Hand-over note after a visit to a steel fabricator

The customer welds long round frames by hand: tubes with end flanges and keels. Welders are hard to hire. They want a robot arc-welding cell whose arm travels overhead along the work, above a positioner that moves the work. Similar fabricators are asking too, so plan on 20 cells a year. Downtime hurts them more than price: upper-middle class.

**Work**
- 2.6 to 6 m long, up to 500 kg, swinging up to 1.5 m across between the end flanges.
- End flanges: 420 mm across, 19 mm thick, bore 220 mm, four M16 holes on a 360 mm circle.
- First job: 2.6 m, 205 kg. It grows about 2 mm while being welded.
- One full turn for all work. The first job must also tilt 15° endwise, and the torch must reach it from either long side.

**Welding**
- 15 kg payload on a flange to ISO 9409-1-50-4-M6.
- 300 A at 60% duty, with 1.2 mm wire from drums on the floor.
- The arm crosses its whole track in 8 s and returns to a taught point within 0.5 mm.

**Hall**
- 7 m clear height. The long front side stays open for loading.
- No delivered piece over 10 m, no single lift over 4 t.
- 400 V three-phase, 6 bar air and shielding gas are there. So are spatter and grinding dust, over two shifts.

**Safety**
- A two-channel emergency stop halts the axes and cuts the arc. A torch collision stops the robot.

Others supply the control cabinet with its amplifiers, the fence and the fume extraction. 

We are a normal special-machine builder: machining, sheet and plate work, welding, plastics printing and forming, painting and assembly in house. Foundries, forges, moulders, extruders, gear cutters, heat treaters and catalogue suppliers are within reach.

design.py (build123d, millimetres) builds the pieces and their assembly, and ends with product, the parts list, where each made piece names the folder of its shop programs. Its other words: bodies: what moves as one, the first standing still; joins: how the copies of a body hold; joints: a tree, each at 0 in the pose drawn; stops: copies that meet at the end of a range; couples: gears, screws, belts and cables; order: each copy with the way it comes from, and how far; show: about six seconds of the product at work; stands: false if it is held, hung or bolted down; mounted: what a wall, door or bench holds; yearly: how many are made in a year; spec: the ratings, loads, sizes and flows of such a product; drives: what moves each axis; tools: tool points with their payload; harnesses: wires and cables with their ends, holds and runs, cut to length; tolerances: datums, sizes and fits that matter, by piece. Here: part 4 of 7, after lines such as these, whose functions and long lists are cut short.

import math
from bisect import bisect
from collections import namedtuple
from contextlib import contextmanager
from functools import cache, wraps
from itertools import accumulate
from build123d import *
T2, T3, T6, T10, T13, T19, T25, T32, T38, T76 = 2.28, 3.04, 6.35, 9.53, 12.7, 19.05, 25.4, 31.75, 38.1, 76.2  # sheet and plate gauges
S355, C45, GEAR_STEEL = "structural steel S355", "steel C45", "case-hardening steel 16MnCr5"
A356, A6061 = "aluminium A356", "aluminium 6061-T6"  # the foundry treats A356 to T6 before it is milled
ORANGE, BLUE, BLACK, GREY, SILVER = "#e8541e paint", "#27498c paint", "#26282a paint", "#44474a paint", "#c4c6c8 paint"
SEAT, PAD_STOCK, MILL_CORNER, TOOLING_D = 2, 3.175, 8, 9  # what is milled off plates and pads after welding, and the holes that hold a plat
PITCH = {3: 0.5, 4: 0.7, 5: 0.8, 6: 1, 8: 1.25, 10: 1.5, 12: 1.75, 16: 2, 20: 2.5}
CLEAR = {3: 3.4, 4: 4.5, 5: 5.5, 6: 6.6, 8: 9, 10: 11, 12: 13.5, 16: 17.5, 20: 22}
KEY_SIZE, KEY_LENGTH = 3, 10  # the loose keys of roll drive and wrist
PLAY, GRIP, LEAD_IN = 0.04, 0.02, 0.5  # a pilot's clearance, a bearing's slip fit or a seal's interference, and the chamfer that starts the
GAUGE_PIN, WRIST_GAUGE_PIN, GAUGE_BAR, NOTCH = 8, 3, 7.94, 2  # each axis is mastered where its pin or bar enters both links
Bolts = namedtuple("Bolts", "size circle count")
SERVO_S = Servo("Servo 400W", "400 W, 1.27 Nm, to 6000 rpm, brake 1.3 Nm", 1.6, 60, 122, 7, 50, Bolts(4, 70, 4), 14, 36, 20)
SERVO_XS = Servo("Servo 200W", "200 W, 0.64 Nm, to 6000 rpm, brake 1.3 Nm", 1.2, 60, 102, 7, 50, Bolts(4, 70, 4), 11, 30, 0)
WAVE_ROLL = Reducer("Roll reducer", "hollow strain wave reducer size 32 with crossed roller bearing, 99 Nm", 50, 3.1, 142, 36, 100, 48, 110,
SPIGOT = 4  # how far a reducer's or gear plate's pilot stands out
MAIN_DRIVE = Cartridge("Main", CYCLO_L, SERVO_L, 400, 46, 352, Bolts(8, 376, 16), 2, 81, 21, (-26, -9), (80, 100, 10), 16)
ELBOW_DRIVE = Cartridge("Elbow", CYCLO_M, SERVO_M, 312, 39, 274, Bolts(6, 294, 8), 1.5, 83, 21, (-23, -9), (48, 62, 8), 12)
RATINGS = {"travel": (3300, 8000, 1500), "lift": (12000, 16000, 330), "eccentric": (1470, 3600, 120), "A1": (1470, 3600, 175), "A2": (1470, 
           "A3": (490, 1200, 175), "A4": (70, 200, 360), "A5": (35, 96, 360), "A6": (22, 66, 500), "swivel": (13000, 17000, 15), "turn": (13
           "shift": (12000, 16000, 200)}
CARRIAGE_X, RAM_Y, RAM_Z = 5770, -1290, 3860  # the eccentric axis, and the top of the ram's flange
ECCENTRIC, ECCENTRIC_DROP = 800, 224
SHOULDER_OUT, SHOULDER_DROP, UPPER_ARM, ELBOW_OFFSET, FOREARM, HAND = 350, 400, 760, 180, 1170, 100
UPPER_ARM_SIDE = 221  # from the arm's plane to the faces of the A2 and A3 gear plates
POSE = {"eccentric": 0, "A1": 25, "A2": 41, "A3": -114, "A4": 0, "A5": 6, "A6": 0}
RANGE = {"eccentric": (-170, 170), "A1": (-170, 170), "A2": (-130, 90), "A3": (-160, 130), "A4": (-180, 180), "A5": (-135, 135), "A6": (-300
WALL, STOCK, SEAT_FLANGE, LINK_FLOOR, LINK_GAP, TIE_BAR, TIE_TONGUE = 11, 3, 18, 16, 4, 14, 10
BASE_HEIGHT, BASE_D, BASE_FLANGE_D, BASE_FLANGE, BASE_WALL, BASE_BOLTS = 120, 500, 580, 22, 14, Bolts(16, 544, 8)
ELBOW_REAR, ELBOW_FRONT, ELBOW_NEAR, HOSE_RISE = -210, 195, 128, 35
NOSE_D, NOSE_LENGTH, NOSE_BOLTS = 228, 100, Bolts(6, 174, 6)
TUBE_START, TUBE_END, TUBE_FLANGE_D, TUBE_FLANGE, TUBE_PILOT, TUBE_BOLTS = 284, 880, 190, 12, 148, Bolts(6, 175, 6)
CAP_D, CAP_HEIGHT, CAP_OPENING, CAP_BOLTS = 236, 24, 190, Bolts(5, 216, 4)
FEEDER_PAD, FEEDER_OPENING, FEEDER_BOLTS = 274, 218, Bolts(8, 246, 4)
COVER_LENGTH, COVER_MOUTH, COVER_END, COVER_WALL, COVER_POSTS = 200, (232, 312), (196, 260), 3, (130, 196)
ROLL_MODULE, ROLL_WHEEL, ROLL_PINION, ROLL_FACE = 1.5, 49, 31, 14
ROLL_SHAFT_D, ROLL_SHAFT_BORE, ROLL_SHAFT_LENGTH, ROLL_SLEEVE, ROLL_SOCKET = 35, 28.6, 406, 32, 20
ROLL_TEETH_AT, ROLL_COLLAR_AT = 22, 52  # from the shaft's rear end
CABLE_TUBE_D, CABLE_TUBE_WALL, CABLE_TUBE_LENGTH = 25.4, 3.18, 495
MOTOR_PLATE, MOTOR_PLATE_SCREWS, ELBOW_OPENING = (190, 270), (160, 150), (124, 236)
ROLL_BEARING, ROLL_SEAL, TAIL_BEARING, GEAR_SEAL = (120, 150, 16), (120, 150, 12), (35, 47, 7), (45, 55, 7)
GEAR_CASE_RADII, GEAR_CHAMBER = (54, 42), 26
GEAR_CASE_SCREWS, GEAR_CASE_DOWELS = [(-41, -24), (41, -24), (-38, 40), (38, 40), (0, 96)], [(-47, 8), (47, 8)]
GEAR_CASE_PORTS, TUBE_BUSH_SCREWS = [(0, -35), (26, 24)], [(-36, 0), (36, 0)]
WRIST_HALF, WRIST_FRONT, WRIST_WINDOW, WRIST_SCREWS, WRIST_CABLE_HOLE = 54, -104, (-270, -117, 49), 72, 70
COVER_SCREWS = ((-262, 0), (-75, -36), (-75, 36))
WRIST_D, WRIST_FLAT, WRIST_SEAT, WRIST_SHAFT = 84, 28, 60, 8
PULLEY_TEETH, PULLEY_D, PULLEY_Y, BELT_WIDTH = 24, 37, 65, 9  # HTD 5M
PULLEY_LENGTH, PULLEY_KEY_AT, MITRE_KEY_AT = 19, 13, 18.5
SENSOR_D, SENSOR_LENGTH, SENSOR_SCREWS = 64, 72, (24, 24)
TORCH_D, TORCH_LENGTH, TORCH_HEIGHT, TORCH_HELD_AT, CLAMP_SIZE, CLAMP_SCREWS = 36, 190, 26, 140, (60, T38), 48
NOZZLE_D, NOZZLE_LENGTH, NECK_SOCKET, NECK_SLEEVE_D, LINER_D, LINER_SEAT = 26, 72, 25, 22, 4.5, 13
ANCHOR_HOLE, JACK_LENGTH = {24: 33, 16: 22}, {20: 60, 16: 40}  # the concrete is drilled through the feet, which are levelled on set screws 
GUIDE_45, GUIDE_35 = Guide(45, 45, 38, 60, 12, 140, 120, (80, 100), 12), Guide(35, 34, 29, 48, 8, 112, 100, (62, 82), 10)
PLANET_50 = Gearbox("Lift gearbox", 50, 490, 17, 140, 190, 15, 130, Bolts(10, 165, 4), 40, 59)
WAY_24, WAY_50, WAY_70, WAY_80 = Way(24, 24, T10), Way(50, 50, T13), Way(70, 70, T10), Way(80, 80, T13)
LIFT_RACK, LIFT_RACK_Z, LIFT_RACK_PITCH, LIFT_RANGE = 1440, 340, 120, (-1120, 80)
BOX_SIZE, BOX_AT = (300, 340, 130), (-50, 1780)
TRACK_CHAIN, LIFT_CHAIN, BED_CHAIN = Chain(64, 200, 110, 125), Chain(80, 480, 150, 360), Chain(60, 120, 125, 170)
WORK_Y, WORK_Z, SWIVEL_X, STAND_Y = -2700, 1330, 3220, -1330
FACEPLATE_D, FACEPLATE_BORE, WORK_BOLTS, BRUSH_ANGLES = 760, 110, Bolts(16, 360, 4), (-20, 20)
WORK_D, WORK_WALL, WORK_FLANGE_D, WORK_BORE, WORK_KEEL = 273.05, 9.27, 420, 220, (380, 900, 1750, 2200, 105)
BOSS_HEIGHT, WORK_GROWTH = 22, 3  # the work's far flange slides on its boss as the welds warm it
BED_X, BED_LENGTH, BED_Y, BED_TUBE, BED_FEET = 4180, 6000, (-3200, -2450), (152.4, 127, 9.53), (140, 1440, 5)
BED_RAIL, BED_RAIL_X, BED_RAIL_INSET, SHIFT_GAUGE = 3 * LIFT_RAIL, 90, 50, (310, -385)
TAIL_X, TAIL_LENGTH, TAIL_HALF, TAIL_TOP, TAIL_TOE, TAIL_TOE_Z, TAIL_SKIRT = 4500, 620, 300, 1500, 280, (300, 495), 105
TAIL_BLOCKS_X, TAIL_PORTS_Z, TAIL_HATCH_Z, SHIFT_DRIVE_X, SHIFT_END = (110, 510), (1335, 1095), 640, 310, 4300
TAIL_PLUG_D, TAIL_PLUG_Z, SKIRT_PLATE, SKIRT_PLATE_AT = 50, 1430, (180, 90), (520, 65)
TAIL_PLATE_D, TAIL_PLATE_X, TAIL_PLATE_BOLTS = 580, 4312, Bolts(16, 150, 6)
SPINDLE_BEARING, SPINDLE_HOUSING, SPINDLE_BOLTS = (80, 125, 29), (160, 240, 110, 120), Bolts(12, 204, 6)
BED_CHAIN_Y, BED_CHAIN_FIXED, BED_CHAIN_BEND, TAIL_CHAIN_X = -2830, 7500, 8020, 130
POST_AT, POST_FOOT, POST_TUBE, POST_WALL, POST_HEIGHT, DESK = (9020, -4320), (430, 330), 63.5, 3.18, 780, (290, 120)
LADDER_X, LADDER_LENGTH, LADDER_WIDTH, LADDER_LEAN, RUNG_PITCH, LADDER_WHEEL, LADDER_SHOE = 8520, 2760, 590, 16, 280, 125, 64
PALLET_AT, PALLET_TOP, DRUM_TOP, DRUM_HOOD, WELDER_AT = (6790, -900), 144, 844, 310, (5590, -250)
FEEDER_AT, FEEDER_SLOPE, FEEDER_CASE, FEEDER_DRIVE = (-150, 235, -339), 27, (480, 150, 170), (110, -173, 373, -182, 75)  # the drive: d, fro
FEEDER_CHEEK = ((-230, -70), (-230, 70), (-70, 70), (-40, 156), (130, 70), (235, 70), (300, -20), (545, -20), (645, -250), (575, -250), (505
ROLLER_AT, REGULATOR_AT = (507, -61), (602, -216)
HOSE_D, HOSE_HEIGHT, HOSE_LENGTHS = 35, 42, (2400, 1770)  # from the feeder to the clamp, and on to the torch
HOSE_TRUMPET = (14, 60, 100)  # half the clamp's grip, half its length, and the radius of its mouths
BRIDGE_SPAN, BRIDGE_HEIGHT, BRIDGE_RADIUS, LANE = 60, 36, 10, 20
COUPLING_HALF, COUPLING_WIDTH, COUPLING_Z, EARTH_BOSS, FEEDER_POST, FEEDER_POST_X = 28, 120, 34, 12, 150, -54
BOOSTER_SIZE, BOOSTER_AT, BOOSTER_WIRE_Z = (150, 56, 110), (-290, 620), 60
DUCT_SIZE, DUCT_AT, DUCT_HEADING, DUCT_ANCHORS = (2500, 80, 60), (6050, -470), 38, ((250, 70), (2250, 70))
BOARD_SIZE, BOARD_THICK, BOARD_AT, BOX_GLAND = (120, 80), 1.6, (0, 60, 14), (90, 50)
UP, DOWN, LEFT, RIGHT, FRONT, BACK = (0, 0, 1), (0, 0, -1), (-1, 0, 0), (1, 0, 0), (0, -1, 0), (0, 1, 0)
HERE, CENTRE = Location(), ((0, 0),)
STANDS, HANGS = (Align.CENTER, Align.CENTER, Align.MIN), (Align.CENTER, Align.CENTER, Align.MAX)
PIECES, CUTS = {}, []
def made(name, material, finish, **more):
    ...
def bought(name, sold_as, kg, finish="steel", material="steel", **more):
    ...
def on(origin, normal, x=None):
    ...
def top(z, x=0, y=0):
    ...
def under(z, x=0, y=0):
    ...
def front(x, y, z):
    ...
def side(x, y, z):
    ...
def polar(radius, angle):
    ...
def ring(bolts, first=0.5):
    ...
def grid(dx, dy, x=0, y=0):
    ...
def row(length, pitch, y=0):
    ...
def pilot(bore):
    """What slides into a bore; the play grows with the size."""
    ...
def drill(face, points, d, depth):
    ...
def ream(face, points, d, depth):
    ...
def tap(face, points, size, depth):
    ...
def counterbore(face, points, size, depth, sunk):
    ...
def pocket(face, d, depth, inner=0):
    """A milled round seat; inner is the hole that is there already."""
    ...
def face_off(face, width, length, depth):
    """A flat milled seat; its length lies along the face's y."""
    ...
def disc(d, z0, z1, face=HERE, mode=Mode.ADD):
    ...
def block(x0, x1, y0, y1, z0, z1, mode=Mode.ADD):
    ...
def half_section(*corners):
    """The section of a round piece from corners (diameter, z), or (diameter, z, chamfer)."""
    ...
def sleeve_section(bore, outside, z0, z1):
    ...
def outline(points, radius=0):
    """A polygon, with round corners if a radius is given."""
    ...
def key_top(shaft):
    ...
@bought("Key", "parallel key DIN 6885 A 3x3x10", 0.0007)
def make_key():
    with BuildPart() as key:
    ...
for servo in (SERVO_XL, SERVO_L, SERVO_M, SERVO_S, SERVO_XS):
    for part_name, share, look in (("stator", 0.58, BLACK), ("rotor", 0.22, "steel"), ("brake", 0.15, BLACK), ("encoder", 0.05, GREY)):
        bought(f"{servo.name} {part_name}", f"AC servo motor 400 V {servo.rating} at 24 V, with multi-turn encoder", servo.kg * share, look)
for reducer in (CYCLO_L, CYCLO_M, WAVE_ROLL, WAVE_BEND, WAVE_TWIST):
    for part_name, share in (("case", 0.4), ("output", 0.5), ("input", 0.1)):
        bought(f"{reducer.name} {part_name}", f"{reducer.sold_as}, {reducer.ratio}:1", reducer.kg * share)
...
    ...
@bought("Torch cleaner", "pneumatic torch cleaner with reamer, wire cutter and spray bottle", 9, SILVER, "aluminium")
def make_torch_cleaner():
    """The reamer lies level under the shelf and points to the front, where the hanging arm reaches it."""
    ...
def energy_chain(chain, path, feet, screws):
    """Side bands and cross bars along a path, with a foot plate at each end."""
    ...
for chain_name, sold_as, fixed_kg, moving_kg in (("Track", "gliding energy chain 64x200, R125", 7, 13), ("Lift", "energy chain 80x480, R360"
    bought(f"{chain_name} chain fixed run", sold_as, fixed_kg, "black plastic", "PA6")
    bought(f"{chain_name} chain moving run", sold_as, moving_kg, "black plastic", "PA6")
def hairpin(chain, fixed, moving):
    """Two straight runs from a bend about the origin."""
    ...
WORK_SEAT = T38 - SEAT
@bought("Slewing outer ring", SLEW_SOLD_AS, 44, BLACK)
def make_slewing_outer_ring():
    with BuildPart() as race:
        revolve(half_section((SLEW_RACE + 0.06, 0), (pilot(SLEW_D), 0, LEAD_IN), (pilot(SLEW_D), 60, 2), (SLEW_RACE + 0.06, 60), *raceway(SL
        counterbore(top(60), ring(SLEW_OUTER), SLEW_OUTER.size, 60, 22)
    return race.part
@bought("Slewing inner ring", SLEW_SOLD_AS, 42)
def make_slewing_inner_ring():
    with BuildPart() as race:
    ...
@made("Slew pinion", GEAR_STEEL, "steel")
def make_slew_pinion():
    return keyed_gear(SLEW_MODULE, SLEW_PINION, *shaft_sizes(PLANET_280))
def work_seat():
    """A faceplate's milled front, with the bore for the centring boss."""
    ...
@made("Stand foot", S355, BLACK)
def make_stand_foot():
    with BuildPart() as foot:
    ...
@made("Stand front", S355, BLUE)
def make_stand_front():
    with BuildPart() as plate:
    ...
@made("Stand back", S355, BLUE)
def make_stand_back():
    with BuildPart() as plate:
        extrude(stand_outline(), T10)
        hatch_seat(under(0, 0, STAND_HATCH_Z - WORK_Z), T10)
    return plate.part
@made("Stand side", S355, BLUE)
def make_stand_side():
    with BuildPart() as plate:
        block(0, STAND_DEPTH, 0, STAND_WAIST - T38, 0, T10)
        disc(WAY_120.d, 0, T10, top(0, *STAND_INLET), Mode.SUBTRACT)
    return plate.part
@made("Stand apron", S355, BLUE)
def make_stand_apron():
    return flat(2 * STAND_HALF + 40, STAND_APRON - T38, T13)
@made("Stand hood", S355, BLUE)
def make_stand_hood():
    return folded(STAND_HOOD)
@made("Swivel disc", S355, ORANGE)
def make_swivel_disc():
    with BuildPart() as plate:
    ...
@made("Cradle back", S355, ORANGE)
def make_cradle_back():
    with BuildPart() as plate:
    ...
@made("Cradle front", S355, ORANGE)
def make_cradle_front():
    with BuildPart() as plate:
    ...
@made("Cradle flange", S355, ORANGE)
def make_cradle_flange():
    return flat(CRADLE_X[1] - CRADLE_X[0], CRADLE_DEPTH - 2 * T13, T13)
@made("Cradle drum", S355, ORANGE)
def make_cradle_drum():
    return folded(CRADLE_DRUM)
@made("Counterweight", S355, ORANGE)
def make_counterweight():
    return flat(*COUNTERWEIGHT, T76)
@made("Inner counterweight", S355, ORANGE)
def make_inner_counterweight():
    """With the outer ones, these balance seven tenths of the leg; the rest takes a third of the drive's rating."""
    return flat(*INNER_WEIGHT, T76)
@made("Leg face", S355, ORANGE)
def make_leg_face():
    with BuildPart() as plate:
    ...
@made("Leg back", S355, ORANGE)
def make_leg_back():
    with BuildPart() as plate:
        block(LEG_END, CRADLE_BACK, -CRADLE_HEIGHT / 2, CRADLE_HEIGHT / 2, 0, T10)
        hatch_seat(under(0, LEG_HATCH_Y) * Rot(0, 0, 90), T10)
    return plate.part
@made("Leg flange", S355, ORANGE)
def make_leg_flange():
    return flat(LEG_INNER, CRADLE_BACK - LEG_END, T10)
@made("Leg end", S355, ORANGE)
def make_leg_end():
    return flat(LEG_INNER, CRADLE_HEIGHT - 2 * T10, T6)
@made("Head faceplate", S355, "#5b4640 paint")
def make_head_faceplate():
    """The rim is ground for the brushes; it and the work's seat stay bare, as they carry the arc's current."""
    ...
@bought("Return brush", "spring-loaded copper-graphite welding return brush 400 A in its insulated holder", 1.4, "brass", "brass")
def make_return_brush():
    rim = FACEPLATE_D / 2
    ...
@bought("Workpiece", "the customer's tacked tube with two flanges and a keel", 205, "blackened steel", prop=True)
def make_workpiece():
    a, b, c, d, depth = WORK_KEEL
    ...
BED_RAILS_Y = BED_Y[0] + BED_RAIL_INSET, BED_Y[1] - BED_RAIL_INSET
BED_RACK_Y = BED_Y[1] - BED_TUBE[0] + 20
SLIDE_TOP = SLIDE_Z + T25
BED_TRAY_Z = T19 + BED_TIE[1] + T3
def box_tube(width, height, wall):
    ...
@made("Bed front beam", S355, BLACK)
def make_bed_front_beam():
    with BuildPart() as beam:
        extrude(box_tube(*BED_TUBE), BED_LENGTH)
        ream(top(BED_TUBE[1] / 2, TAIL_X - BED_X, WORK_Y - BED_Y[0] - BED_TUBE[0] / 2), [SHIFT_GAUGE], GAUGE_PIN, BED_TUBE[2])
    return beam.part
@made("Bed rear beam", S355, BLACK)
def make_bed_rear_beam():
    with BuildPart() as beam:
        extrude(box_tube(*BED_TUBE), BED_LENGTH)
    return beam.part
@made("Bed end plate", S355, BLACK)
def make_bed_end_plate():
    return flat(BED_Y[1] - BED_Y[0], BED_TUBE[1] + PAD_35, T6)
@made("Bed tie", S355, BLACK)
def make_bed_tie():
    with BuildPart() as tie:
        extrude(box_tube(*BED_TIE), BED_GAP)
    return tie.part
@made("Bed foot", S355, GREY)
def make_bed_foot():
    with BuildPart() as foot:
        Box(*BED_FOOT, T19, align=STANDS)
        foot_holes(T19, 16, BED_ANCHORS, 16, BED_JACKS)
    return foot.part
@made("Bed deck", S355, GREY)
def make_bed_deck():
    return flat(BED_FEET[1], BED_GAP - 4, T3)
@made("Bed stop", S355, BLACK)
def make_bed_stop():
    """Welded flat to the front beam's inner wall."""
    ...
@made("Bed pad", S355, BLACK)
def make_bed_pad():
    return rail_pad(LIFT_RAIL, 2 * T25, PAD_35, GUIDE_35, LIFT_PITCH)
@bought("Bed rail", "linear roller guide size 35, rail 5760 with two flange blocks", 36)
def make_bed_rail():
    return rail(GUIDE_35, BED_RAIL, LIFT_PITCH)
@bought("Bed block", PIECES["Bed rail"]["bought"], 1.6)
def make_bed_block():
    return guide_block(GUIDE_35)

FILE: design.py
@bought("Bed rack", "hardened rack module 3, 29x29, in butted lengths", 34)
def make_bed_rack():
    return rack(BED_RAIL, LIFT_RACK_PITCH, BED_X + BED_RAIL_X + BED_RAIL - TAIL_X - SHIFT_DRIVE_X)


@cache
def bed_chain():
    fixed, moving, r, high = BED_CHAIN_FIXED - BED_CHAIN_BEND, TAIL_X + TAIL_LENGTH + TAIL_CHAIN_X - BED_CHAIN_BEND, BED_CHAIN.radius, BED_CHAIN.height / 2
    return energy_chain(BED_CHAIN, hairpin(BED_CHAIN, fixed, moving), [on((x, y - high, 0), BACK, RIGHT) for x, y in ((fixed, -r), (moving, r))], CHAIN_SCREWS), 2 * high - r


# ======== Counter bearing; x from its left wall, y from the work axis
TAIL_INNER = TAIL_LENGTH - T19 - T10
SHIFT_DRIVE = SHIFT_DRIVE_X, BED_RACK_Y - PINION_RADIUS - WORK_Y
SLIDE_BLOCKS = [(x, y - WORK_Y) for x in TAIL_BLOCKS_X for y in BED_RAILS_Y]
SLIDE_SCREWS, SKIRT_SCREWS = [spot for at in SLIDE_BLOCKS for spot in grid(*GUIDE_35.holes, *at)], grid(SKIRT_PLATE[0] - 24, SKIRT_PLATE[1] - 24)
TAIL_SHELF_Z = BED_TRAY_Z + T10 + 2 * BED_CHAIN.radius
TOE_SLOPE, TOE_HOLES = Vector(TAIL_TOE, TAIL_TOE_Z[1] - TAIL_TOE_Z[0]), (50, 290)
TOE_SEAT = on((0, -TAIL_HALF - TAIL_TOE, TAIL_TOE_Z[0]), (0, -TOE_SLOPE.Y, TOE_SLOPE.X), RIGHT)
TOE_SCREWS = [(x, y) for x in (T19 / 2, TAIL_LENGTH - T10 / 2) for y in TOE_HOLES]
bearing("Spindle bearing", "taper roller bearing 32016 X with sealing ring, 80x125x29", 1.27)


def tail_outline():
    toe = -TAIL_HALF - TAIL_TOE
    return outline([(toe, SLIDE_TOP), (TAIL_HALF, SLIDE_TOP), (TAIL_HALF, TAIL_TOP - T10), (-TAIL_HALF, TAIL_TOP - T10), (-TAIL_HALF, TAIL_TOE_Z[1]), (toe, TAIL_TOE_Z[0])])


@made("Slide plate", S355, BLUE)
def make_slide_plate():
    with BuildPart() as plate:
        block(0, TAIL_LENGTH, -TAIL_HALF - TAIL_TOE, TAIL_HALF + 60, 0, T25)
        tooling_holes(grid(TAIL_LENGTH - 140, 400, TAIL_LENGTH / 2, -125), T25)
        for y in BED_RAILS_Y:
            face_off(under(0, TAIL_LENGTH / 2, y - WORK_Y) * Rot(0, 0, 90), GUIDE_35.block_width + 8, TAIL_LENGTH + 2 * MILL_CORNER + 2, SEAT)
        for x, y in SLIDE_BLOCKS:
            block_holes(under(SEAT, x, y), GUIDE_35, T25 - SEAT)
        gearbox_seat(under(0, *SHIFT_DRIVE), PLANET_50, T25)
        ream(under(0, *SHIFT_GAUGE), CENTRE, GAUGE_PIN, T25)
    return plate.part


@made("Tail bearing wall", S355, BLUE)
def make_tail_bearing_wall():
    with BuildPart() as plate:
        extrude(tail_outline(), T19)
        disc(SPINDLE_HOUSING[0] + 3, 0, T19, top(0, 0, WORK_Z), Mode.SUBTRACT)  # with room to align the spindle
        tap(top(T19, 0, WORK_Z), ring(SPINDLE_BOLTS), SPINDLE_BOLTS.size, T19)
        tap(side(0, 0, 0).inverse() * TOE_SEAT, [(T19 / 2, y) for y in TOE_HOLES], 5, 12)
    return plate.part


@made("Tail port wall", S355, BLUE)
def make_tail_port_wall():
    with BuildPart() as plate:
        extrude(tail_outline(), T10)
        for z in TAIL_PORTS_Z:
            port_seat(top(T10, 0, z), T10)
        disc(150, 0, T10, top(0, BED_CHAIN_Y - WORK_Y, TAIL_SHELF_Z + 10), Mode.SUBTRACT)
        tap(side(0, 0, 0).inverse() * TOE_SEAT, [(T10 / 2, y) for y in TOE_HOLES], 5, 12)
    return plate.part


@made("Tail front", S355, BLUE)
def make_tail_front():
    with BuildPart() as plate:
        block(0, TAIL_INNER, TAIL_TOE_Z[1], TAIL_TOP - T10, 0, T10)
        disc(TAIL_PLUG_D, 0, T10, top(0, TAIL_LENGTH / 2 - T19, TAIL_PLUG_Z), Mode.SUBTRACT)  # for the crane's hook
    return plate.part


@bought("Blanking plug", "push-in blanking plug for a 50 hole", 0.012, "black plastic", "LDPE")
def make_blanking_plug():
    with BuildPart() as plug:
        revolve(half_section((0, 0), (TAIL_PLUG_D - 4, 0), (TAIL_PLUG_D - 4, -12), (TAIL_PLUG_D + PLAY, -12, 1), (TAIL_PLUG_D + PLAY, 0), (TAIL_PLUG_D + 10, 0), (TAIL_PLUG_D + 10, 4, 2), (0, 4)))
    return plug.part


@made("Tail back", S355, BLUE)
def make_tail_back():
    with BuildPart() as plate:
        block(0, TAIL_INNER, SLIDE_TOP, TAIL_TOP - T10, 0, T10)
        hatch_seat(under(0, TAIL_INNER / 2, TAIL_HATCH_Z), T10)
    return plate.part


@made("Tail top", S355, BLUE)
def make_tail_top():
    return flat(TAIL_LENGTH, 2 * TAIL_HALF, T10)


@made("Toe cover", S355, BLUE)
def make_toe_cover():
    with BuildPart() as cover:
        block(0, TAIL_LENGTH, 0, round(TOE_SLOPE.length) - 1, 0, T3)
        drill(top(T3), TOE_SCREWS, CLEAR[5], T3)
    return cover.part


@made("Tail skirt", S355, BLUE)
def make_tail_skirt():
    with BuildPart() as plate:
        block(0, TAIL_LENGTH, 0, TAIL_TOE_Z[0] - TAIL_SKIRT, 0, T10)
        with BuildSketch(Pos(SKIRT_PLATE_AT)):
            RectangleRounded(SKIRT_PLATE[0] - 50, SKIRT_PLATE[1] - 30, 15)
        extrude(amount=T10, mode=Mode.SUBTRACT)
        tap(top(T10, *SKIRT_PLATE_AT), SKIRT_SCREWS, 5, T10)
    return plate.part


@made("Skirt cover", S355, SILVER)
def make_skirt_cover():
    with BuildPart() as cover:
        with BuildSketch():
            RectangleRounded(*SKIRT_PLATE, 6)
        extrude(amount=T3)
        drill(top(T3), SKIRT_SCREWS, CLEAR[5], T3)
    return cover.part


@made("Tail chain shelf", S355, BLUE)
def make_tail_chain_shelf():
    with BuildPart() as shelf:
        block(0, TAIL_CHAIN_X + 45, -110, 110, 0, T10)
        tap(top(T10, TAIL_CHAIN_X), CHAIN_SCREWS, 6, T10)
    return shelf.part


def spindle_housing_section():
    """z runs from the wall toward the work."""
    (d, flange, out, back), seat, width = SPINDLE_HOUSING, SPINDLE_BEARING[1] - 2 * GRIP, SPINDLE_BEARING[2]
    return half_section((seat, -back, 1), (d, -back, 1), (d, 0), (flange, 0), (flange, 22, 1), (d, 22), (d, out, 1), (seat, out, 1), (seat, out - width), (seat - 10, out - width),
                        (seat - 10, width - back), (seat, width - back))


@made("Spindle housing", S355, BLUE)
def make_spindle_housing():
    with BuildPart() as housing:
        revolve(spindle_housing_section())
        drill(top(22), ring(SPINDLE_BOLTS), CLEAR[SPINDLE_BOLTS.size], 22)
    return housing.part


SPINDLE_NOSE, SPINDLE_FLANGE_D, SPINDLE_SHIM = TAIL_X - TAIL_PLATE_X - T38 + SEAT, 184, (80, 100, 1)
SPINDLE_SPACER = sum(SPINDLE_HOUSING[2:]) - 2 * SPINDLE_BEARING[2] - SPINDLE_SHIM[2]
SPINDLE_END_BOLTS = Bolts(10, 48, 3)


def tail_spindle_section():
    """The front cone is pressed on; the rear one slides up to the spacer and the shim, which set the pair."""
    (_, _, out, back), (d, _, width), spigot = SPINDLE_HOUSING, SPINDLE_BEARING, pilot(FACEPLATE_BORE)
    end = 1 - back
    return half_section((0, end), (d - GRIP, end, 1), (d - GRIP, out - width - 3), (d + GRIP, out - width - 1), (d + GRIP, out), (d + 14, out), (d + 14, out + 8), (SPINDLE_FLANGE_D, out + 8),
                        (SPINDLE_FLANGE_D, SPINDLE_NOSE, 1), (spigot, SPINDLE_NOSE), (spigot, SPINDLE_NOSE + 8, 1), (0, SPINDLE_NOSE + 8))


@made("Tail spindle", "alloy steel 42CrMo4", "steel")
def make_tail_spindle():
    with BuildPart() as spindle:
        revolve(tail_spindle_section())
        tap(top(SPINDLE_NOSE), ring(TAIL_PLATE_BOLTS), TAIL_PLATE_BOLTS.size, SPINDLE_NOSE - SPINDLE_HOUSING[2] - 8)
        tap(under(1 - SPINDLE_HOUSING[3]), ring(SPINDLE_END_BOLTS, 0), SPINDLE_END_BOLTS.size, 24)
    return spindle.part


def spindle_spacer_section():
    bore, outside = SPINDLE_BEARING[0] + 0.5, SPINDLE_BEARING[0] + 14
    return half_section((bore, 0, LEAD_IN), (outside, 0, LEAD_IN), (outside, SPINDLE_SPACER, LEAD_IN), (bore, SPINDLE_SPACER, LEAD_IN))


@made("Spindle spacer", S355, "steel")
def make_spindle_spacer():
    with BuildPart() as spacer:
        revolve(spindle_spacer_section())
    return spacer.part

@bought("Spindle shim", "shim rings DIN 988 80x100, picked at assembly for 0.02 of preload", 0.022)
def make_spindle_shim():
    with BuildPart() as shim:
        revolve(sleeve_section(SPINDLE_SHIM[0] + 0.1, SPINDLE_SHIM[1] - 0.1, 0, SPINDLE_SHIM[2]))
    return shim.part


@made("Spindle end plate", S355, "zinc steel")
def make_spindle_end_plate():
    """Its screws clamp the cones on the spacer, so their force passes by the rollers."""
    with BuildPart() as plate:
        disc(SPINDLE_BEARING[0] + 14, 0, T10)
        drill(top(T10), ring(SPINDLE_END_BOLTS, 0), CLEAR[SPINDLE_END_BOLTS.size], T10)
    return plate.part


@made("Tail faceplate", S355, GREY)
def make_tail_faceplate():
    with BuildPart() as plate:
        disc(TAIL_PLATE_D, 0, T38)
        tooling_holes(ring(Bolts(8, TAIL_PLATE_D - 70, 4)), T38)
        pocket(under(0), SPINDLE_FLANGE_D + 4, SEAT, FACEPLATE_BORE - 10)
        work_seat()
        drill(top(WORK_SEAT), ring(TAIL_PLATE_BOLTS), CLEAR[TAIL_PLATE_BOLTS.size], WORK_SEAT - SEAT)
    return plate.part


def centring_boss_section():
    spigot, outside = pilot(FACEPLATE_BORE), pilot(WORK_BORE)
    return half_section((80, -8, 1), (spigot, -8, 1), (spigot, 0), (outside, 0, 1), (outside, BOSS_HEIGHT, 5), (80, BOSS_HEIGHT, 1))


@made("Centring boss", C45, "steel")
def make_centring_boss():
    """One in each faceplate's bore; it enters the work's flange and carries it."""
    with BuildPart() as boss:
        revolve(centring_boss_section())
        drill(top(BOSS_HEIGHT), ring(TAIL_PLATE_BOLTS), CLEAR[TAIL_PLATE_BOLTS.size], BOSS_HEIGHT)
    return boss.part


# ======== Operator's post, and what stands by
DESK_SCREWS = grid(DESK[0] - 70, DESK[1] - 60)
POST_ANCHORS = [(way * (POST_FOOT[0] / 2 - 45), 0) for way in (-1, 1)]


@made("Post foot", S355, GREY)
def make_post_foot():
    with BuildPart() as foot:
        Box(*POST_FOOT, T19, align=STANDS)
        drill(top(T19), POST_ANCHORS, ANCHOR_HOLE[16], T19)
    return foot.part


@made("Post tube", S355, GREY)
def make_post_tube():
    with BuildPart() as tube:
        extrude(box_tube(POST_TUBE, POST_TUBE, POST_WALL), POST_HEIGHT)
        drill(top(POST_TUBE / 2, 70), CENTRE, 24, 4)  # cable way
    return tube.part


@bought("Cable bush", "push-in strain relief bush for a 24 hole and a 6.5 cable", 0.006, "black plastic", "PA6")
def make_cable_bush():
    with BuildPart() as bush:  # its barb behind the wall is left off
        revolve(half_section((6.6, -6, 1), (24 + PLAY, -6, 1), (24 + PLAY, 0), (30, 0), (30, 4, 1), (6.6, 4, 1)))
    return bush.part


@made("Post desk", S355, GREY)
def make_post_desk():
    with BuildPart() as desk:
        with BuildSketch():
            RectangleRounded(*DESK, 10)
            Circle(22, mode=Mode.SUBTRACT)
        extrude(amount=T3)
        drill(top(T3), DESK_SCREWS, CLEAR[5], T3)
    return desk.part


@bought("Button box", "push-button station 24 V with two-channel emergency stop, start, stop and reset", 0.9, "#d8d6cc plastic", "PC")
def make_button_box():
    with BuildPart() as station:
        with BuildSketch():
            RectangleRounded(DESK[0] - 20, DESK[1] - 30, 8)
        extrude(amount=62)
        disc(22, 62, 82, top(0, -95))
        disc(42, 82, 98, top(0, -95))
        with Locations(*[(x, 0, 62) for x in (-25, 35, 95)]):
            Cylinder(14, 12, align=STANDS)
        disc(14, -12, 0)
        tap(under(0), DESK_SCREWS, 5, 12)
    return station.part


@bought("Ladder", "aluminium leaning ladder, 10 rungs, with wall wheels and foot bar", 7, "aluminium", "aluminium")
def make_ladder():
    with BuildPart() as ladder:
        for way in (-1, 1):
            block(way * LADDER_WIDTH / 2 - 16, way * LADDER_WIDTH / 2 + 16, -25, 25, 0, LADDER_LENGTH)
            disc(LADDER_WHEEL, -32, 32, side(way * LADDER_WIDTH / 2, 0, LADDER_LENGTH))
            disc(LADDER_SHOE, -50, 50, side(way * 425, 0, 0))
        for z, _ in row(10 * RUNG_PITCH, RUNG_PITCH):
            block(-LADDER_WIDTH / 2, LADDER_WIDTH / 2, -15, 15, z + 60, z + 90)
        disc(56, -470, 470, side(0, 0, 0))
    return ladder.part


# The pallet and the drum are the packing of the wire that the cell uses up.
@bought("Pallet", "EUR pallet 1200x800", 25, "pine", "pine", prop=True)
def make_pallet():
    with BuildPart() as pallet:
        for x in (-350, 0, 350):
            block(x - 50, x + 50, -600, 600, 0, 122)
        block(-400, 400, -600, 600, 100, PALLET_TOP)
        for y in (-265, 265):
            block(-400, 400, y - 190, y + 190, 22, 100, Mode.SUBTRACT)
    return pallet.part


@bought("Wire drum", "octagonal bulk pack of 1.2 mm welding wire", 475, "#e3cf12 paint", "card", prop=True)
def make_wire_drum():
    with BuildPart() as drum:
        with BuildSketch():
            RegularPolygon(390, 8, major_radius=False, rotation=22.5)
        extrude(amount=DRUM_TOP - PALLET_TOP)
    return drum.part


@bought("Drum hood", "pay-off hood for a bulk pack", 3, "#d5d8da plastic", "PC")
def make_drum_hood():
    with BuildPart() as hood:
        revolve(half_section((510, 0), (740, 0), (740, 20), (520, 30), (240, DRUM_HOOD), (4, DRUM_HOOD), (4, DRUM_HOOD - 4), (236, DRUM_HOOD - 4), (510, 28)))
    return hood.part


WELDER_POLES, WELDER_CONTROL = {net: [front(way * x, -500, 660) for x in (75, 135)] for net, way in (("WELD+", 1), ("WELD-", -1))}, front(0, -500, 660)
WELDER_INLET, WELDER_INTERFACE, WELDER_BUS = (on((x, 480 + out, 220), BACK, RIGHT) for x, out in ((0, 0), (-160, 14), (-90, 14)))


@bought("Welder", "MIG/MAG inverter power source 400 V, 350 A at 60% duty, with main switch, thermal cut-out, fieldbus and two-channel stop input", 120, "#232f4e paint")
def make_welder():
    with BuildPart() as welder:
        block(-240, 240, -480, 480, 110, 900)
        chamfer(welder.edges().filter_by(Axis.X).group_by(Axis.Z)[-1].sort_by(Axis.Y)[0], 120)
        block(-170, 170, -480, -470, 200, 560, Mode.SUBTRACT)
        for x, y in grid(420, 760):
            disc(160, -25, 25, side(x, y, 80))
        for z, _ in row(360, 40):
            block(-170, 170, -478, -470, z + 192, z + 208)  # louvres
        for way in (-1, 1):
            disc(40, 170, 760, top(0, way * 228, -468))  # corner posts
            disc(30, 0, 300, front(way * 200, -40, 960))  # handles
            for y in (-320, -60):
                disc(24, 900, 960, top(0, way * 200, y))
        for stud in WELDER_POLES["WELD+"] + WELDER_POLES["WELD-"]:
            disc(46, -20, 0, stud)
            disc(12, 0, 25, stud)
        for socket, d in ((WELDER_CONTROL, 26), (WELDER_INTERFACE, 26), (WELDER_BUS, 14)):
            disc(d, -20, 0, socket)
    return welder.part


# ======== Wire feeder
FEEDER_FACE = on(FEEDER_AT, BACK, (-polar(1, FEEDER_SLOPE)[0], 0, polar(1, FEEDER_SLOPE)[1]))
CASE_SCREWS, DRIVE_SCREWS = grid(300, 80), [(x, FEEDER_DRIVE[3]) for x in (-90, 290)]
FEEDER_BELLY = FEEDER_DRIVE[3] - FEEDER_DRIVE[0] / 2
FEEDER_CONTROL, FEEDER_INLET = front(165, FEEDER_BELLY - 10, FEEDER_DRIVE[4]), side(FEEDER_DRIVE[2] + 20, *FEEDER_DRIVE[3:])
FEEDER_STUDS = top(FEEDER_DRIVE[4] + 6, 115, FEEDER_BELLY - 25), under(FEEDER_DRIVE[4] - 6, 115, FEEDER_BELLY - 25)
REGULATOR_SCREWS = [(REGULATOR_AT[0], REGULATOR_AT[1] + y) for y in (-18, 18)]


@made("Feeder plate", A6061, "aluminium")
def make_feeder_plate():
    with BuildPart() as plate:
        with BuildSketch():
            Circle(FEEDER_PAD / 2)
            add(outline([(95, 95), (-60, FEEDER_AT[1]), (-330, FEEDER_AT[1]), (-110, -78)]))
            Circle(WAY_70.d / 2, mode=Mode.SUBTRACT)
        extrude(amount=T10)
        drill(top(T10), ring(FEEDER_BOLTS), CLEAR[8], T10)
    return plate.part


@made("Feeder cheek", A6061, "aluminium")
def make_feeder_cheek():
    with BuildPart() as cheek:
        extrude(outline(FEEDER_CHEEK, 10), T10)
        disc(20, 0, T10, top(0, *REGULATOR_AT), Mode.SUBTRACT)  # clears the regulator's inlet
        drill(top(T10), [*CASE_SCREWS, *DRIVE_SCREWS, *REGULATOR_SCREWS, ROLLER_AT], CLEAR[6], T10)
    return cheek.part


@made("Feeder post", A6061, "aluminium")
def make_feeder_post():
    """The weld supply is tied to it."""
    with BuildPart() as post:
        disc(T19, 0, FEEDER_POST)
    return post.part


@bought("Feeder case", "four-roll wire feeder 42 V, 1 to 24 m/min, with gas valve and control", 5, "#3a3c3f paint", "ABS")
def make_feeder_case():
    with BuildPart() as case:
        Box(*FEEDER_CASE, align=STANDS)
        chamfer(case.edges().group_by(Axis.Z)[-1], 10)
        block(-60, 160, FEEDER_DRIVE[3] + FEEDER_DRIVE[0] / 2, 0, FEEDER_DRIVE[4] - 20, FEEDER_DRIVE[4] + 20)
        tap(under(0), CASE_SCREWS, 6, 14)
    return case.part


@bought("Feeder drive", PIECES["Feeder case"]["bought"], 6, SILVER, "aluminium")
def make_feeder_drive():
    d, nose, tail, y, z = FEEDER_DRIVE
    with BuildPart() as unit:
        revolve(side(0, y, z) * half_section((0, nose - 40), (52, nose - 40), (52, nose), (d, nose, 12), (d, tail, 12), (0, tail)), Axis((0, y, z), RIGHT))
        block(nose + 50, tail - 50, y - 20, y + 20, 0, z)
        block(-60, 160, y, y + d / 2, z - 20, z + 20)
        block(97, 133, FEEDER_BELLY - 38, y, z - 6, z + 6)  # current bar
        for stud in FEEDER_STUDS:
            disc(12, 0, 22, stud)
        disc(26, -20, 0, FEEDER_CONTROL)
        disc(20, -20, 0, FEEDER_INLET)
        tap(under(0), [(x, -y) for x, y in DRIVE_SCREWS], 6, 14)
    return unit.part


@bought("Conduit roller", "guide roller 120 for hose or conduit, on its pin", 0.5, SILVER, "aluminium")
def make_conduit_roller():
    """Leads the gas hose from the regulator to the feeder's valve."""
    with BuildPart() as roller:
        revolve(half_section((0, 0), (40, 0), (40, 30), (120, 30), (120, 40), (90, 60), (120, 80), (120, 90), (76, 90), (70, 40), (0, 40)))
        tap(under(0), CENTRE, 6, 14)
    return roller.part


@bought("Gas regulator", "shielding gas flow regulator, 5 to 30 l/min", 0.7, GREY, "aluminium")
def make_gas_regulator():
    with BuildPart() as regulator:
        Box(90, 80, 90, align=STANDS)
        disc(44, 90, 115)
        tap(under(0), [(0, -18), (0, 18)], 6, 14)
    return regulator.part


@bought("Wire booster", "air-driven wire assist feeder for 1.2 mm wire, constant push to 60 N, 6 bar", 1.9, GREY, "aluminium")
def make_wire_booster():
    """Draws the wire from the drum and pushes it into the long conduit, so that the feeder's rolls only meter it."""
    with BuildPart() as booster:
        Box(*BOOSTER_SIZE, align=STANDS)
        block(-25, 25, -48, 48, 0, 4)
        drill(top(4), CHAIN_SCREWS, CLEAR[6], 4)
    return booster.part


@bought("Hose clamp", "trumpet clamp for conduit NW 26, on a foot", 0.15, "black plastic", "PA6")
def make_hose_clamp():
    """Its two mouths keep the hose pack from kinking."""
    (grip, half, radius), bore = HOSE_TRUMPET, HOSE_D / 2
    mouth = bore + radius - math.sqrt(radius**2 - (half - grip) ** 2)
    with BuildPart() as clamp:
        with BuildSketch(Plane.XY.offset(HOSE_HEIGHT)):
            with BuildLine():
                for wall in (0, 5):
                    Line((-grip, bore + wall), (grip, bore + wall))
                    for way in (-1, 1):
                        TangentArc((way * grip, bore + wall), (way * half, mouth + wall), tangent=(way, 0))
                for x in (-half, half):
                    Line((x, mouth), (x, mouth + 5))
            make_face()
        revolve(axis=Axis((0, 0, HOSE_HEIGHT), RIGHT))
        block(-20, 20, -32, 32, 0, 6)
        block(-grip, grip, -9, 9, 0, HOSE_HEIGHT - bore - 1)
        counterbore(top(HOSE_HEIGHT + HOSE_D), HOSE_SCREWS, 6, HOSE_HEIGHT + HOSE_D, HOSE_HEIGHT + HOSE_D - 6)
    return clamp.part

# ======== Wiring hardware
@made("Tie bridge", S355, BLACK)
def make_tie_bridge():
    with BuildPart() as bridge:
        with BuildSketch() as sketch:
            Rectangle(BRIDGE_SPAN + T6, BRIDGE_HEIGHT + T6 / 2, align=(Align.CENTER, Align.MIN))
            fillet(sketch.vertices().group_by(Axis.Y)[-1], BRIDGE_RADIUS)
            with Locations((0, T6)):
                RectangleRounded(BRIDGE_SPAN - T6, BRIDGE_HEIGHT - 1.5 * T6, BRIDGE_RADIUS - T6, align=(Align.CENTER, Align.MIN), mode=Mode.SUBTRACT)
        extrude(amount=T6)
    return bridge.part


@bought("Cable coupling", "heavy-duty EMC coupling housing size 24B with keyed crimp insert, 24 or 64 poles, 500 V 16 A", 0.5, "#8b8e91 paint", "aluminium")
def make_cable_coupling():
    with BuildPart() as coupling:
        block(-48, 48, -25, 25, 0, 4)
        block(-COUPLING_HALF, COUPLING_HALF, -COUPLING_WIDTH / 2, COUPLING_WIDTH / 2, 0, COUPLING_Z + 24)
        drill(top(4), [spot[::-1] for spot in CHAIN_SCREWS], CLEAR[6], 4)
    return coupling.part


@bought("Earth stud", "weld-on earthing stud M8 with its nut", 0.06, "zinc steel")
def make_earth_stud():
    with BuildPart() as stud:
        disc(30, 0, EARTH_BOSS)
        disc(8, 0, EARTH_BOSS + 14)
        with BuildSketch(Plane.XY.offset(EARTH_BOSS + 2)):
            RegularPolygon(6.5, 6, major_radius=False)
        extrude(amount=6.8)
    return stud.part


@bought("Floor duct", "steel on-floor cable duct 80x60, 2.5 m, with two fixing lugs", 7, BLACK)
def make_floor_duct():
    with BuildPart() as duct:
        extrude(box_tube(*DUCT_SIZE[1:], 1.5), DUCT_SIZE[0])
        for x, y in DUCT_ANCHORS:
            block(x - 30, x + 30, DUCT_SIZE[1] / 2 - 1, y + 30, -DUCT_SIZE[2] / 2, T19 - DUCT_SIZE[2] / 2)
        drill(top(T19 - DUCT_SIZE[2] / 2), DUCT_ANCHORS, ANCHOR_HOLE[16], T19)
    return duct.part


LID_SCREWS, BOARD_SCREWS = grid(BOX_SIZE[0] - 20, BOX_SIZE[1] - 20), grid(BOARD_SIZE[0] - 12, BOARD_SIZE[1] - 12)


@bought("Junction box", "aluminium terminal box 300x340x130, IP65, with cable gland and entry bush", 2.6, GREY, "aluminium")
def make_junction_box():
    width, height, depth = BOX_SIZE
    gland = front(BOX_GLAND[0], 3 - height / 2, BOX_GLAND[1])
    with BuildPart() as box:
        for wall, mode in ((0, Mode.ADD), (3, Mode.SUBTRACT)):
            with BuildSketch(Plane.XY.offset(wall)):
                RectangleRounded(width - 2 * wall, height - 2 * wall, 10 - wall)
            extrude(amount=depth - 4, mode=mode)
        for x, y in LID_SCREWS:
            disc(16, 0, depth - 4, top(0, x, y))
        for x, y in BOARD_SCREWS:
            disc(7, -BOARD_AT[2], 0, Pos(BOARD_AT) * Pos(x, y))
        disc(18, 0, 24, gland)
        disc(8, 0, 24, gland, Mode.SUBTRACT)
        disc(52, -T10 - 2, 5, top(0, 0, -90))
        disc(40, -T10 - 2, 5, top(0, 0, -90), Mode.SUBTRACT)
        drill(top(3), BOX_SCREWS, CLEAR[6], 3)
        tap(top(depth - 4), LID_SCREWS, 5, 12)
        tap(Pos(BOARD_AT), BOARD_SCREWS, 3, 9)
    return box.part


@bought("Junction box lid", "lid for the terminal box 300x340", 1.1, GREY, "aluminium")
def make_junction_box_lid():
    with BuildPart() as lid:
        with BuildSketch():
            RectangleRounded(*BOX_SIZE[:2], 10)
        extrude(amount=4)
        drill(top(4), LID_SCREWS, CLEAR[5], 4)
    return lid.part


@made("Relay board", "FR4", "green plastic")
def make_relay_board():
    with BuildPart() as board:
        Box(*BOARD_SIZE, BOARD_THICK, align=STANDS)
        drill(top(BOARD_THICK), BOARD_SCREWS, 3.2, BOARD_THICK)
    return board.part


# ======== Fitting: where each copy sits, on which body, and at which step
PLACES, BODIES = {}, {"frame": []}
JOINS, JOINTS, COUPLES, DRIVES, STOPS, MOUNTED, HARNESSES = ([] for _ in range(7))
ORDER = [[]]


class Bench:
    """A body, and the frame in which its pieces are placed."""

    def __init__(self, body_name, frame=HERE):
        self.body, self.frame = body_name, frame

    def at(self, place=HERE, body_name=None):
        return Bench(body_name or self.body, self.frame * place)

    def point(self, x=0, y=0, z=0):
        return [round(v, 3) for v in (self.frame * Pos(x, y, z)).position]

    def way(self, direction):
        return [round(v, 7) for v in (self.frame * Pos(*direction)).position - self.frame.position]

    def place(self, name, place=HERE):
        PLACES.setdefault(name, []).append(self.frame * place)
        copy = f"{name}-{len(PLACES[name])}"
        BODIES.setdefault(self.body, []).append(copy)
        return copy

    def step(self, names, way=UP, travel=None, path=None, **more):
        how = {"path": [self.way(move) for move in path]} if path else {"from": self.way(way), "travel": travel or 300}
        ORDER[-1].append({"put": list(names), **(more or how)})

    def put(self, name, place=HERE, way=UP, travel=None, path=None, **joins):
        """One copy, from a direction; weld=, press= and so on name what it is joined to."""
        copy = self.place(name, place)
        self.step([copy], way, travel, path)
        for kind, others in joins.items():
            JOINS.extend([copy, other, kind] for other in ([others] if isinstance(others, str) else others))
        return copy

    def put_all(self, name, face, points, travel=None):
        names = [self.place(name, face * Pos(x, y)) for x, y in points]
        self.at(face).step(names, UP, travel)
        return names

    def screws(self, size, length, face, points, travel=None, path=None):
        """path gives, for a screw at x and y, its way out of a closed box."""
        name = f"Screw M{size}x{length}"
        PIECES[name] = {"bought": f"ISO4762 M{size}x{length}"}
        if path:
            return [self.at(face).put(name, Pos(x, y), path=path(x, y)) for x, y in points]
        return self.put_all(name, face, points, travel or length + 2)

    def set_screw(self, size, length, face, points=CENTRE):
        name = f"Set screw M{size}x{length}"
        PIECES[name] = {"bought": f"ISO4026 M{size}x{length}"}
        return self.put_all(name, face * top(length), points, length + 6)

    def dowels(self, d, length, face, points, into):
        name = f"Dowel {d}x{length}"
        PIECES[name] = {"bought": f"ISO2338 {d}x{length}"}
        JOINS.extend([pin, into, "press"] for pin in self.put_all(name, face * top(-length / 2), points, length))

    def key(self, shaft, z, into):
        self.at(side(key_top(shaft) - KEY_SIZE, 0, z)).put("Key", travel=8, press=into)

    def bearing(self, name, inner_body, place, way=UP, seat=None, shaft=None):
        """Pressed into seat, and bonded on shaft."""
        outer, inner = self.place(f"{name} outer ring", place), self.at(HERE, inner_body).place(f"{name} inner ring", place)
        self.at(place).step([outer, inner], way)
        JOINS.extend(join for join in ([outer, seat, "press"], [inner, shaft, "glue"]) if join[1])
        return outer, inner

    @contextmanager
    def group(self, name, way=UP, travel=None, path=None):
        """What is built aside and then put on as one."""
        ORDER.append([])
        yield
        steps = ORDER.pop()
        ORDER[-1].append({"group": name, "steps": steps})
        self.step([f"@{name}"], way, travel, path)

    def joint(self, name, kind, carrier, moves, limits=None, axis=UP, **more):
        JOINTS.append({"name": name, "type": kind, "on": carrier, "moves": moves, "at": self.point(), "axis": self.way(axis), **({"range": list(limits)} if limits else {}), **more})


def drive(joint, motor, **more):
    rated, peak, speed = RATINGS[joint]
    DRIVES.append({"joint": joint, "by": [motor.stator, motor.rotor], "rated": rated, "peak": peak, "speed": speed, "brake": True, **more})


def copies(name, part):
    """The placed copies of a piece; its tapped holes go into the list of pieces."""
    tapped = [{"male": False, "d": c.d, "pitch": PITCH[c.d], "from": list(c.at.position), "to": list((c.at * top(-c.depth)).position)} for c in part.cuts if c.kind == "tap"]
    if tapped:
        PIECES[name]["threads"] = PIECES[name].get("threads", []) + tapped
    return [place * part for place in PLACES[name]]


Motor = namedtuple("Motor", "stator rotor encoder bench servo")
MOTORS = {}


def fit_servo(bench, joint, servo, path=None):
    """The motor of a joint, its flange on the bench's z = 0. The rotor is a body of its own."""
    rotor = bench.at(HERE, f"{joint} rotor")
    stator, brake, encoder = (bench.place(f"{servo.name} {name}") for name in ("stator", "brake", "encoder"))
    MOTORS[joint] = Motor(stator, rotor.place(f"{servo.name} rotor"), encoder, bench, servo)
    bench.step([stator, MOTORS[joint].rotor, brake, encoder], DOWN, servo.shaft_length + 20, path)
    bench.joint(rotor.body, "hinge", bench.body, rotor.body)
    return MOTORS[joint]


def screw_servo(motor, travel=None, path=None):
    bolts = motor.servo.bolts
    motor.bench.screws(bolts.size, {8: 25, 6: 20, 4: 16}[bolts.size], under(-motor.servo.flange), ring(bolts), travel, path)


def fit_reducer(bench, output_bench, reducer, input_bench):
    names = bench.place(f"{reducer.name} case"), output_bench.place(f"{reducer.name} output"), input_bench.place(f"{reducer.name} input")
    bench.step(names)
    bench.joint(input_bench.body, "hinge", bench.body, input_bench.body)
    return names


def screw_reducer(bench, reducer):
    bolts = reducer.case_bolts
    bench.screws(bolts.size, {10: 60, 8: 50, 5: 40, 4: 22}[bolts.size], top(reducer.case - bolts.size - 2), ring(bolts))


def fit_cartridge(bench, output_bench, joint, cartridge):
    """Gear plate, seal, reducer and motor, built aside and screwed into their housing."""
    reducer, (z0, _) = cartridge.reducer, cartridge.teeth_z
    with bench.group(f"{joint} cartridge"):
        plate = bench.put(f"{cartridge.name} gear plate")
        bench.put(f"{cartridge.name} seal", top(z0 - 2 - cartridge.seal[2]), press=plate)
        _, output, wheel = fit_reducer(bench, output_bench, reducer, bench.at(HERE, f"{joint} centre gear"))
        screw_reducer(bench, reducer)
        with bench.group(f"{joint} motor", DOWN):
            motor = fit_servo(bench.at(top(-cartridge.thick - SPIGOT, motor_offset(cartridge))), joint, cartridge.servo)
            pinion = bench.at(HERE, f"{joint} rotor").put(f"{cartridge.name} pinion", top(z0, motor_offset(cartridge)), glue=motor.rotor)
        screw_servo(motor)
        bench.dowels(8, 20, under(-cartridge.thick), dowel_spot(cartridge), plate)
        output_bench.dowels(8, 20, top(reducer.length), clock_pin(reducer), output)
        for port in grease_ports(cartridge):
            bench.set_screw(cartridge.port, cartridge.port, port * top(-cartridge.port - 1))
    bench.screws(cartridge.bolts.size, {8: 50, 6: 40}[cartridge.bolts.size], top(-11), ring(cartridge.bolts))
    COUPLES.append({"follows": f"{joint} centre gear", "drive": joint, "ratio": reducer.ratio, "between": [wheel, output], "unit": True})
    COUPLES.append({"follows": f"{joint} rotor", "drive": f"{joint} centre gear", "ratio": -cartridge.wheel / cartridge.pinion, "between": [pinion, wheel]})
    drive(joint, motor)


def screw_link(output_bench, cartridge):
    bolts, floor = cartridge.reducer.out_bolts, output_bench.at(top(cartridge.reducer.length + LINK_FLOOR))
    floor.put(f"{cartridge.name} clamp ring", travel=150)
    floor.screws(bolts.size, 40, top(T6), ring(bolts, 0))


# ---- The arm's frames, from the base out
RAM = Bench("ram", Pos(CARRIAGE_X, RAM_Y, RAM_Z))

BASE = RAM.at(top(SEAT - T25 - BASE_HEIGHT) * Rot(0, 0, 180))
SWING = BASE.at(top(-MAIN_DRIVE.thick) * Rot(0, 0, POSE["eccentric"]), "eccentric arm")
SHOULDER = SWING.at(top(-ECCENTRIC_DROP - MAIN_DRIVE.thick, ECCENTRIC) * Rot(0, 0, POSE["A1"]), "shoulder")
UPPER = SHOULDER.at(on((SHOULDER_OUT, -UPPER_ARM_SIDE, -SHOULDER_DROP), BACK, DOWN) * Rot(0, 0, POSE["A2"]), "upper arm")
ELBOW = UPPER.at(top(UPPER_ARM_SIDE, UPPER_ARM) * Rot(0, 0, POSE["A3"]) * Rot(90, 0, 0), "elbow")
TUBE = ELBOW.at(top(-ELBOW_OFFSET) * Rot(POSE["A4"], 0, 0), "forearm")
FORK = TUBE.at(Pos(FOREARM, 0))
WRIST = FORK.at(Rot(0, POSE["A5"], 0), "wrist")
TOOL = WRIST.at(on((HAND, 0, 0), RIGHT, UP) * Rot(0, 0, POSE["A6"]), "tool")
HOLDER = TOOL.at(top(SENSOR_LENGTH, -TORCH_ARM_FOOT))
TORCH = HOLDER.at(CLAMP_SEAT * on((-TORCH_HELD_AT, 0, TORCH_HEIGHT), RIGHT, DOWN))
NECK = TORCH.at(top(TORCH_LENGTH - NECK_SOCKET))


def arm_joint(name, bench, carrier, axis, **more):
    bench.joint(name, "hinge", carrier.body, bench.body, [end - POSE[name] for end in RANGE[name]], axis, **more)


def fit_cap(bench, face):
    bench.at(face).put("Joint cap", travel=30)
    bench.screws(CAP_BOLTS.size, 16, face * top(7), ring(CAP_BOLTS))


def fit_main_axes():
    for joint in (("eccentric", SWING, RAM, UP), ("A1", SHOULDER, SWING, UP), ("A2", UPPER, SHOULDER, UP), ("A3", ELBOW, UPPER, BACK)):
        arm_joint(*joint)
    outputs = SWING.at(under(0)), SWING.at(A1_FACE * under(0)), UPPER.at(under(0)), UPPER.at(A3_FACE * under(0))
    BASE.dowels(12, 30, under(BASE_HEIGHT), [(x, -y) for x, y in BASE_DOWELS], "Ram flange-1")
    with BASE.group("base", DOWN, 400):
        BASE.put("Robot base")
        fit_cartridge(BASE.at(under(-MAIN_DRIVE.thick)), outputs[0], "eccentric", MAIN_DRIVE)
    BASE.screws(BASE_BOLTS.size, 45, under(BASE_HEIGHT - BASE_FLANGE), ring(BASE_BOLTS))
    SWING.put("Eccentric arm", way=DOWN, travel=150)
    screw_link(outputs[0], MAIN_DRIVE)
    with SHOULDER.group("shoulder", DOWN, 150):
        SHOULDER.put("Shoulder housing")
        fit_cartridge(SHOULDER.at(A1_SEAT * top(MAIN_DRIVE.thick)), outputs[1], "A1", MAIN_DRIVE)
        fit_cartridge(SHOULDER.at(A2_SEAT * top(MAIN_DRIVE.thick)), outputs[2], "A2", MAIN_DRIVE)
    screw_link(outputs[1], MAIN_DRIVE)
    UPPER.put("Upper arm", way=DOWN, travel=150)
    screw_link(outputs[2], MAIN_DRIVE)
    with ELBOW.group("elbow", BACK, 150):
        ELBOW.put("Elbow housing")
        fit_cartridge(ELBOW.at(A3_SEAT * top(ELBOW_DRIVE.thick)), outputs[3], "A3", ELBOW_DRIVE)
    screw_link(outputs[3], ELBOW_DRIVE)


def fit_roll_axis():
    arm_joint("A4", TUBE, ELBOW, RIGHT)
    nose_side, rear = ELBOW.at(ROLL_SEAT), ELBOW.at(REAR_SEAT)
    turning, shaft_end = TUBE.at(side(ELBOW_FRONT, 0, 0)), nose_side.at(top(ROLL_SOCKET - ROLL_SLEEVE - ROLL_SHAFT_LENGTH) * Rot(0, 0, -90), "roll shaft")
    sleeve = nose_side.at(Rot(0, 0, -90), shaft_end.body)
    with nose_side.group("roll shaft", travel=ROLL_SHAFT_LENGTH + 50):
        _, output, generator = fit_reducer(nose_side, turning, WAVE_ROLL, sleeve)
        with shaft_end.group("keyed shaft", DOWN):
            shaft = shaft_end.put("Roll shaft")
            for z in ROLL_KEYS_AT:
                shaft_end.key(ROLL_SHAFT_D, z, shaft)
        sleeve.set_screw(6, 8, SLEEVE_SCREW)
    screw_reducer(nose_side, WAVE_ROLL)
    rear.dowels(6, 16, HERE, MOTOR_PLATE_DOWELS, "Elbow housing-1")
    with rear.group("roll gear case", travel=100):
        case = rear.put("Gear case")
        rear.put("Gear seal", top(-GEAR_CHAMBER - GEAR_SEAL[2]), press=case)
        rear.dowels(6, 16, HERE, GEAR_CASE_DOWELS, case)
        gear = shaft_end.put("Roll gear", top(ROLL_TEETH_AT), DOWN, glue=shaft)
        plate = rear.put("Motor plate", travel=60)
        rear.screws(5, 25, top(T13), GEAR_CASE_SCREWS)
    rear.screws(6, 25, top(T13), grid(*MOTOR_PLATE_SCREWS))
    rear.bearing("Shaft bearing", shaft_end.body, top(T13 - TAIL_BEARING[2]), seat=plate, shaft=shaft)
    motor_bench = rear.at(under(T13, 0, ROLL_MOTOR_Y) * Rot(0, 0, -90))
    with rear.group("A4 motor", travel=60):
        motor = fit_servo(motor_bench, "A4", SERVO_S)
        pinion = motor_bench.at(HERE, "A4 rotor").put("Roll pinion", top(SERVO_S.shaft_length - ROLL_FACE), glue=motor.rotor)
    screw_servo(motor, SERVO_S.length + 40)
    rear.screws(6, 10, top(T13), GEAR_CASE_PORTS)  # they plug the grease's inlet and outlet
    rear.put_all("Cover post", top(T13), grid(*COVER_POSTS), 15)
    nose = nose_side.put("Roll nose", travel=80)
    nose_side.screws(NOSE_BOLTS.size, 60, top(HUB_FLANGE - 28), ring(NOSE_BOLTS, 0))
    _, race = nose_side.bearing("Roll bearing", TUBE.body, top(HUB_START), seat=nose)
    nose_side.put("Roll seal", top(HUB_START + ROLL_BEARING[2]), travel=60, press=nose)
    hub = turning.put("Roll hub", travel=80, glue=race)
    turning.screws(6, 25, top(WAVE_ROLL.length + 14), ring(WAVE_ROLL.out_bolts, 0))
    turning.put("Cable tube", top(WAVE_ROLL.length + 12 - CABLE_TUBE_LENGTH), DOWN, CABLE_TUBE_LENGTH + 150, glue=hub)
    rear.put("Tube bush", top(T13), travel=150)
    rear.screws(5, 16, top(T13 + 8), TUBE_BUSH_SCREWS)
    TUBE.put("Forearm", way=RIGHT, travel=40)
    TUBE.screws(TUBE_BOLTS.size, 25, TUBE_ROOT * under(-TUBE_FLANGE), ring(TUBE_BOLTS), TUBE_END - TUBE_START + 30)
    COUPLES.append({"follows": shaft_end.body, "drive": "A4", "ratio": -WAVE_ROLL.ratio, "between": [generator, output], "unit": True})
    COUPLES.append({"follows": "A4 rotor", "drive": shaft_end.body, "ratio": -ROLL_WHEEL / ROLL_PINION, "between": [pinion, gear]})
    drive("A4", motor)


def fit_hub(bench, name, shaft, screw_at, way):
    """Over the key, which lies on the bench's +x."""
    hub = bench.put(name, way=way, travel=30)
    bench.set_screw(4, 6, side(key_top(shaft), 0, screw_at))
    return hub


def fit_belt(cheek, joint, name, motor_x, driven_body, shaft):
    """Both pulleys, the belt and its cover on the outside of a cheek."""
    height = PULLEY_Y - WRIST_HALF
    driving, driven = cheek.at(top(height, motor_x) * Rot(0, 0, -90), f"{joint} rotor"), cheek.at(top(height), driven_body)
    driven.key(WRIST_SHAFT, PULLEY_KEY_AT, shaft)
    pulleys = [fit_hub(driving, "Motor pulley", SERVO_XS.shaft, PULLEY_SCREW_AT, UP), fit_hub(driven, "Axis pulley", WRIST_SHAFT, PULLEY_SCREW_AT, UP)]
    belt = cheek.place(name, top(height + 1.5))
    cheek.step([belt], in_place="wound")
    idler = cheek.at(top(T10) * Pos(idler_spot(motor_x)))
    idler.put("Belt idler", travel=20)
    idler.screws(5, 16, top(8), IDLER_SCREW)
    COUPLES.append({"follows": f"{joint} rotor", "drive": driven_body, "between": pulleys, "belt": belt})
    cheek.put("Belt cover", top(T10), travel=40)
    cheek.screws(4, 16, top(T10 + 8), COVER_SCREWS)
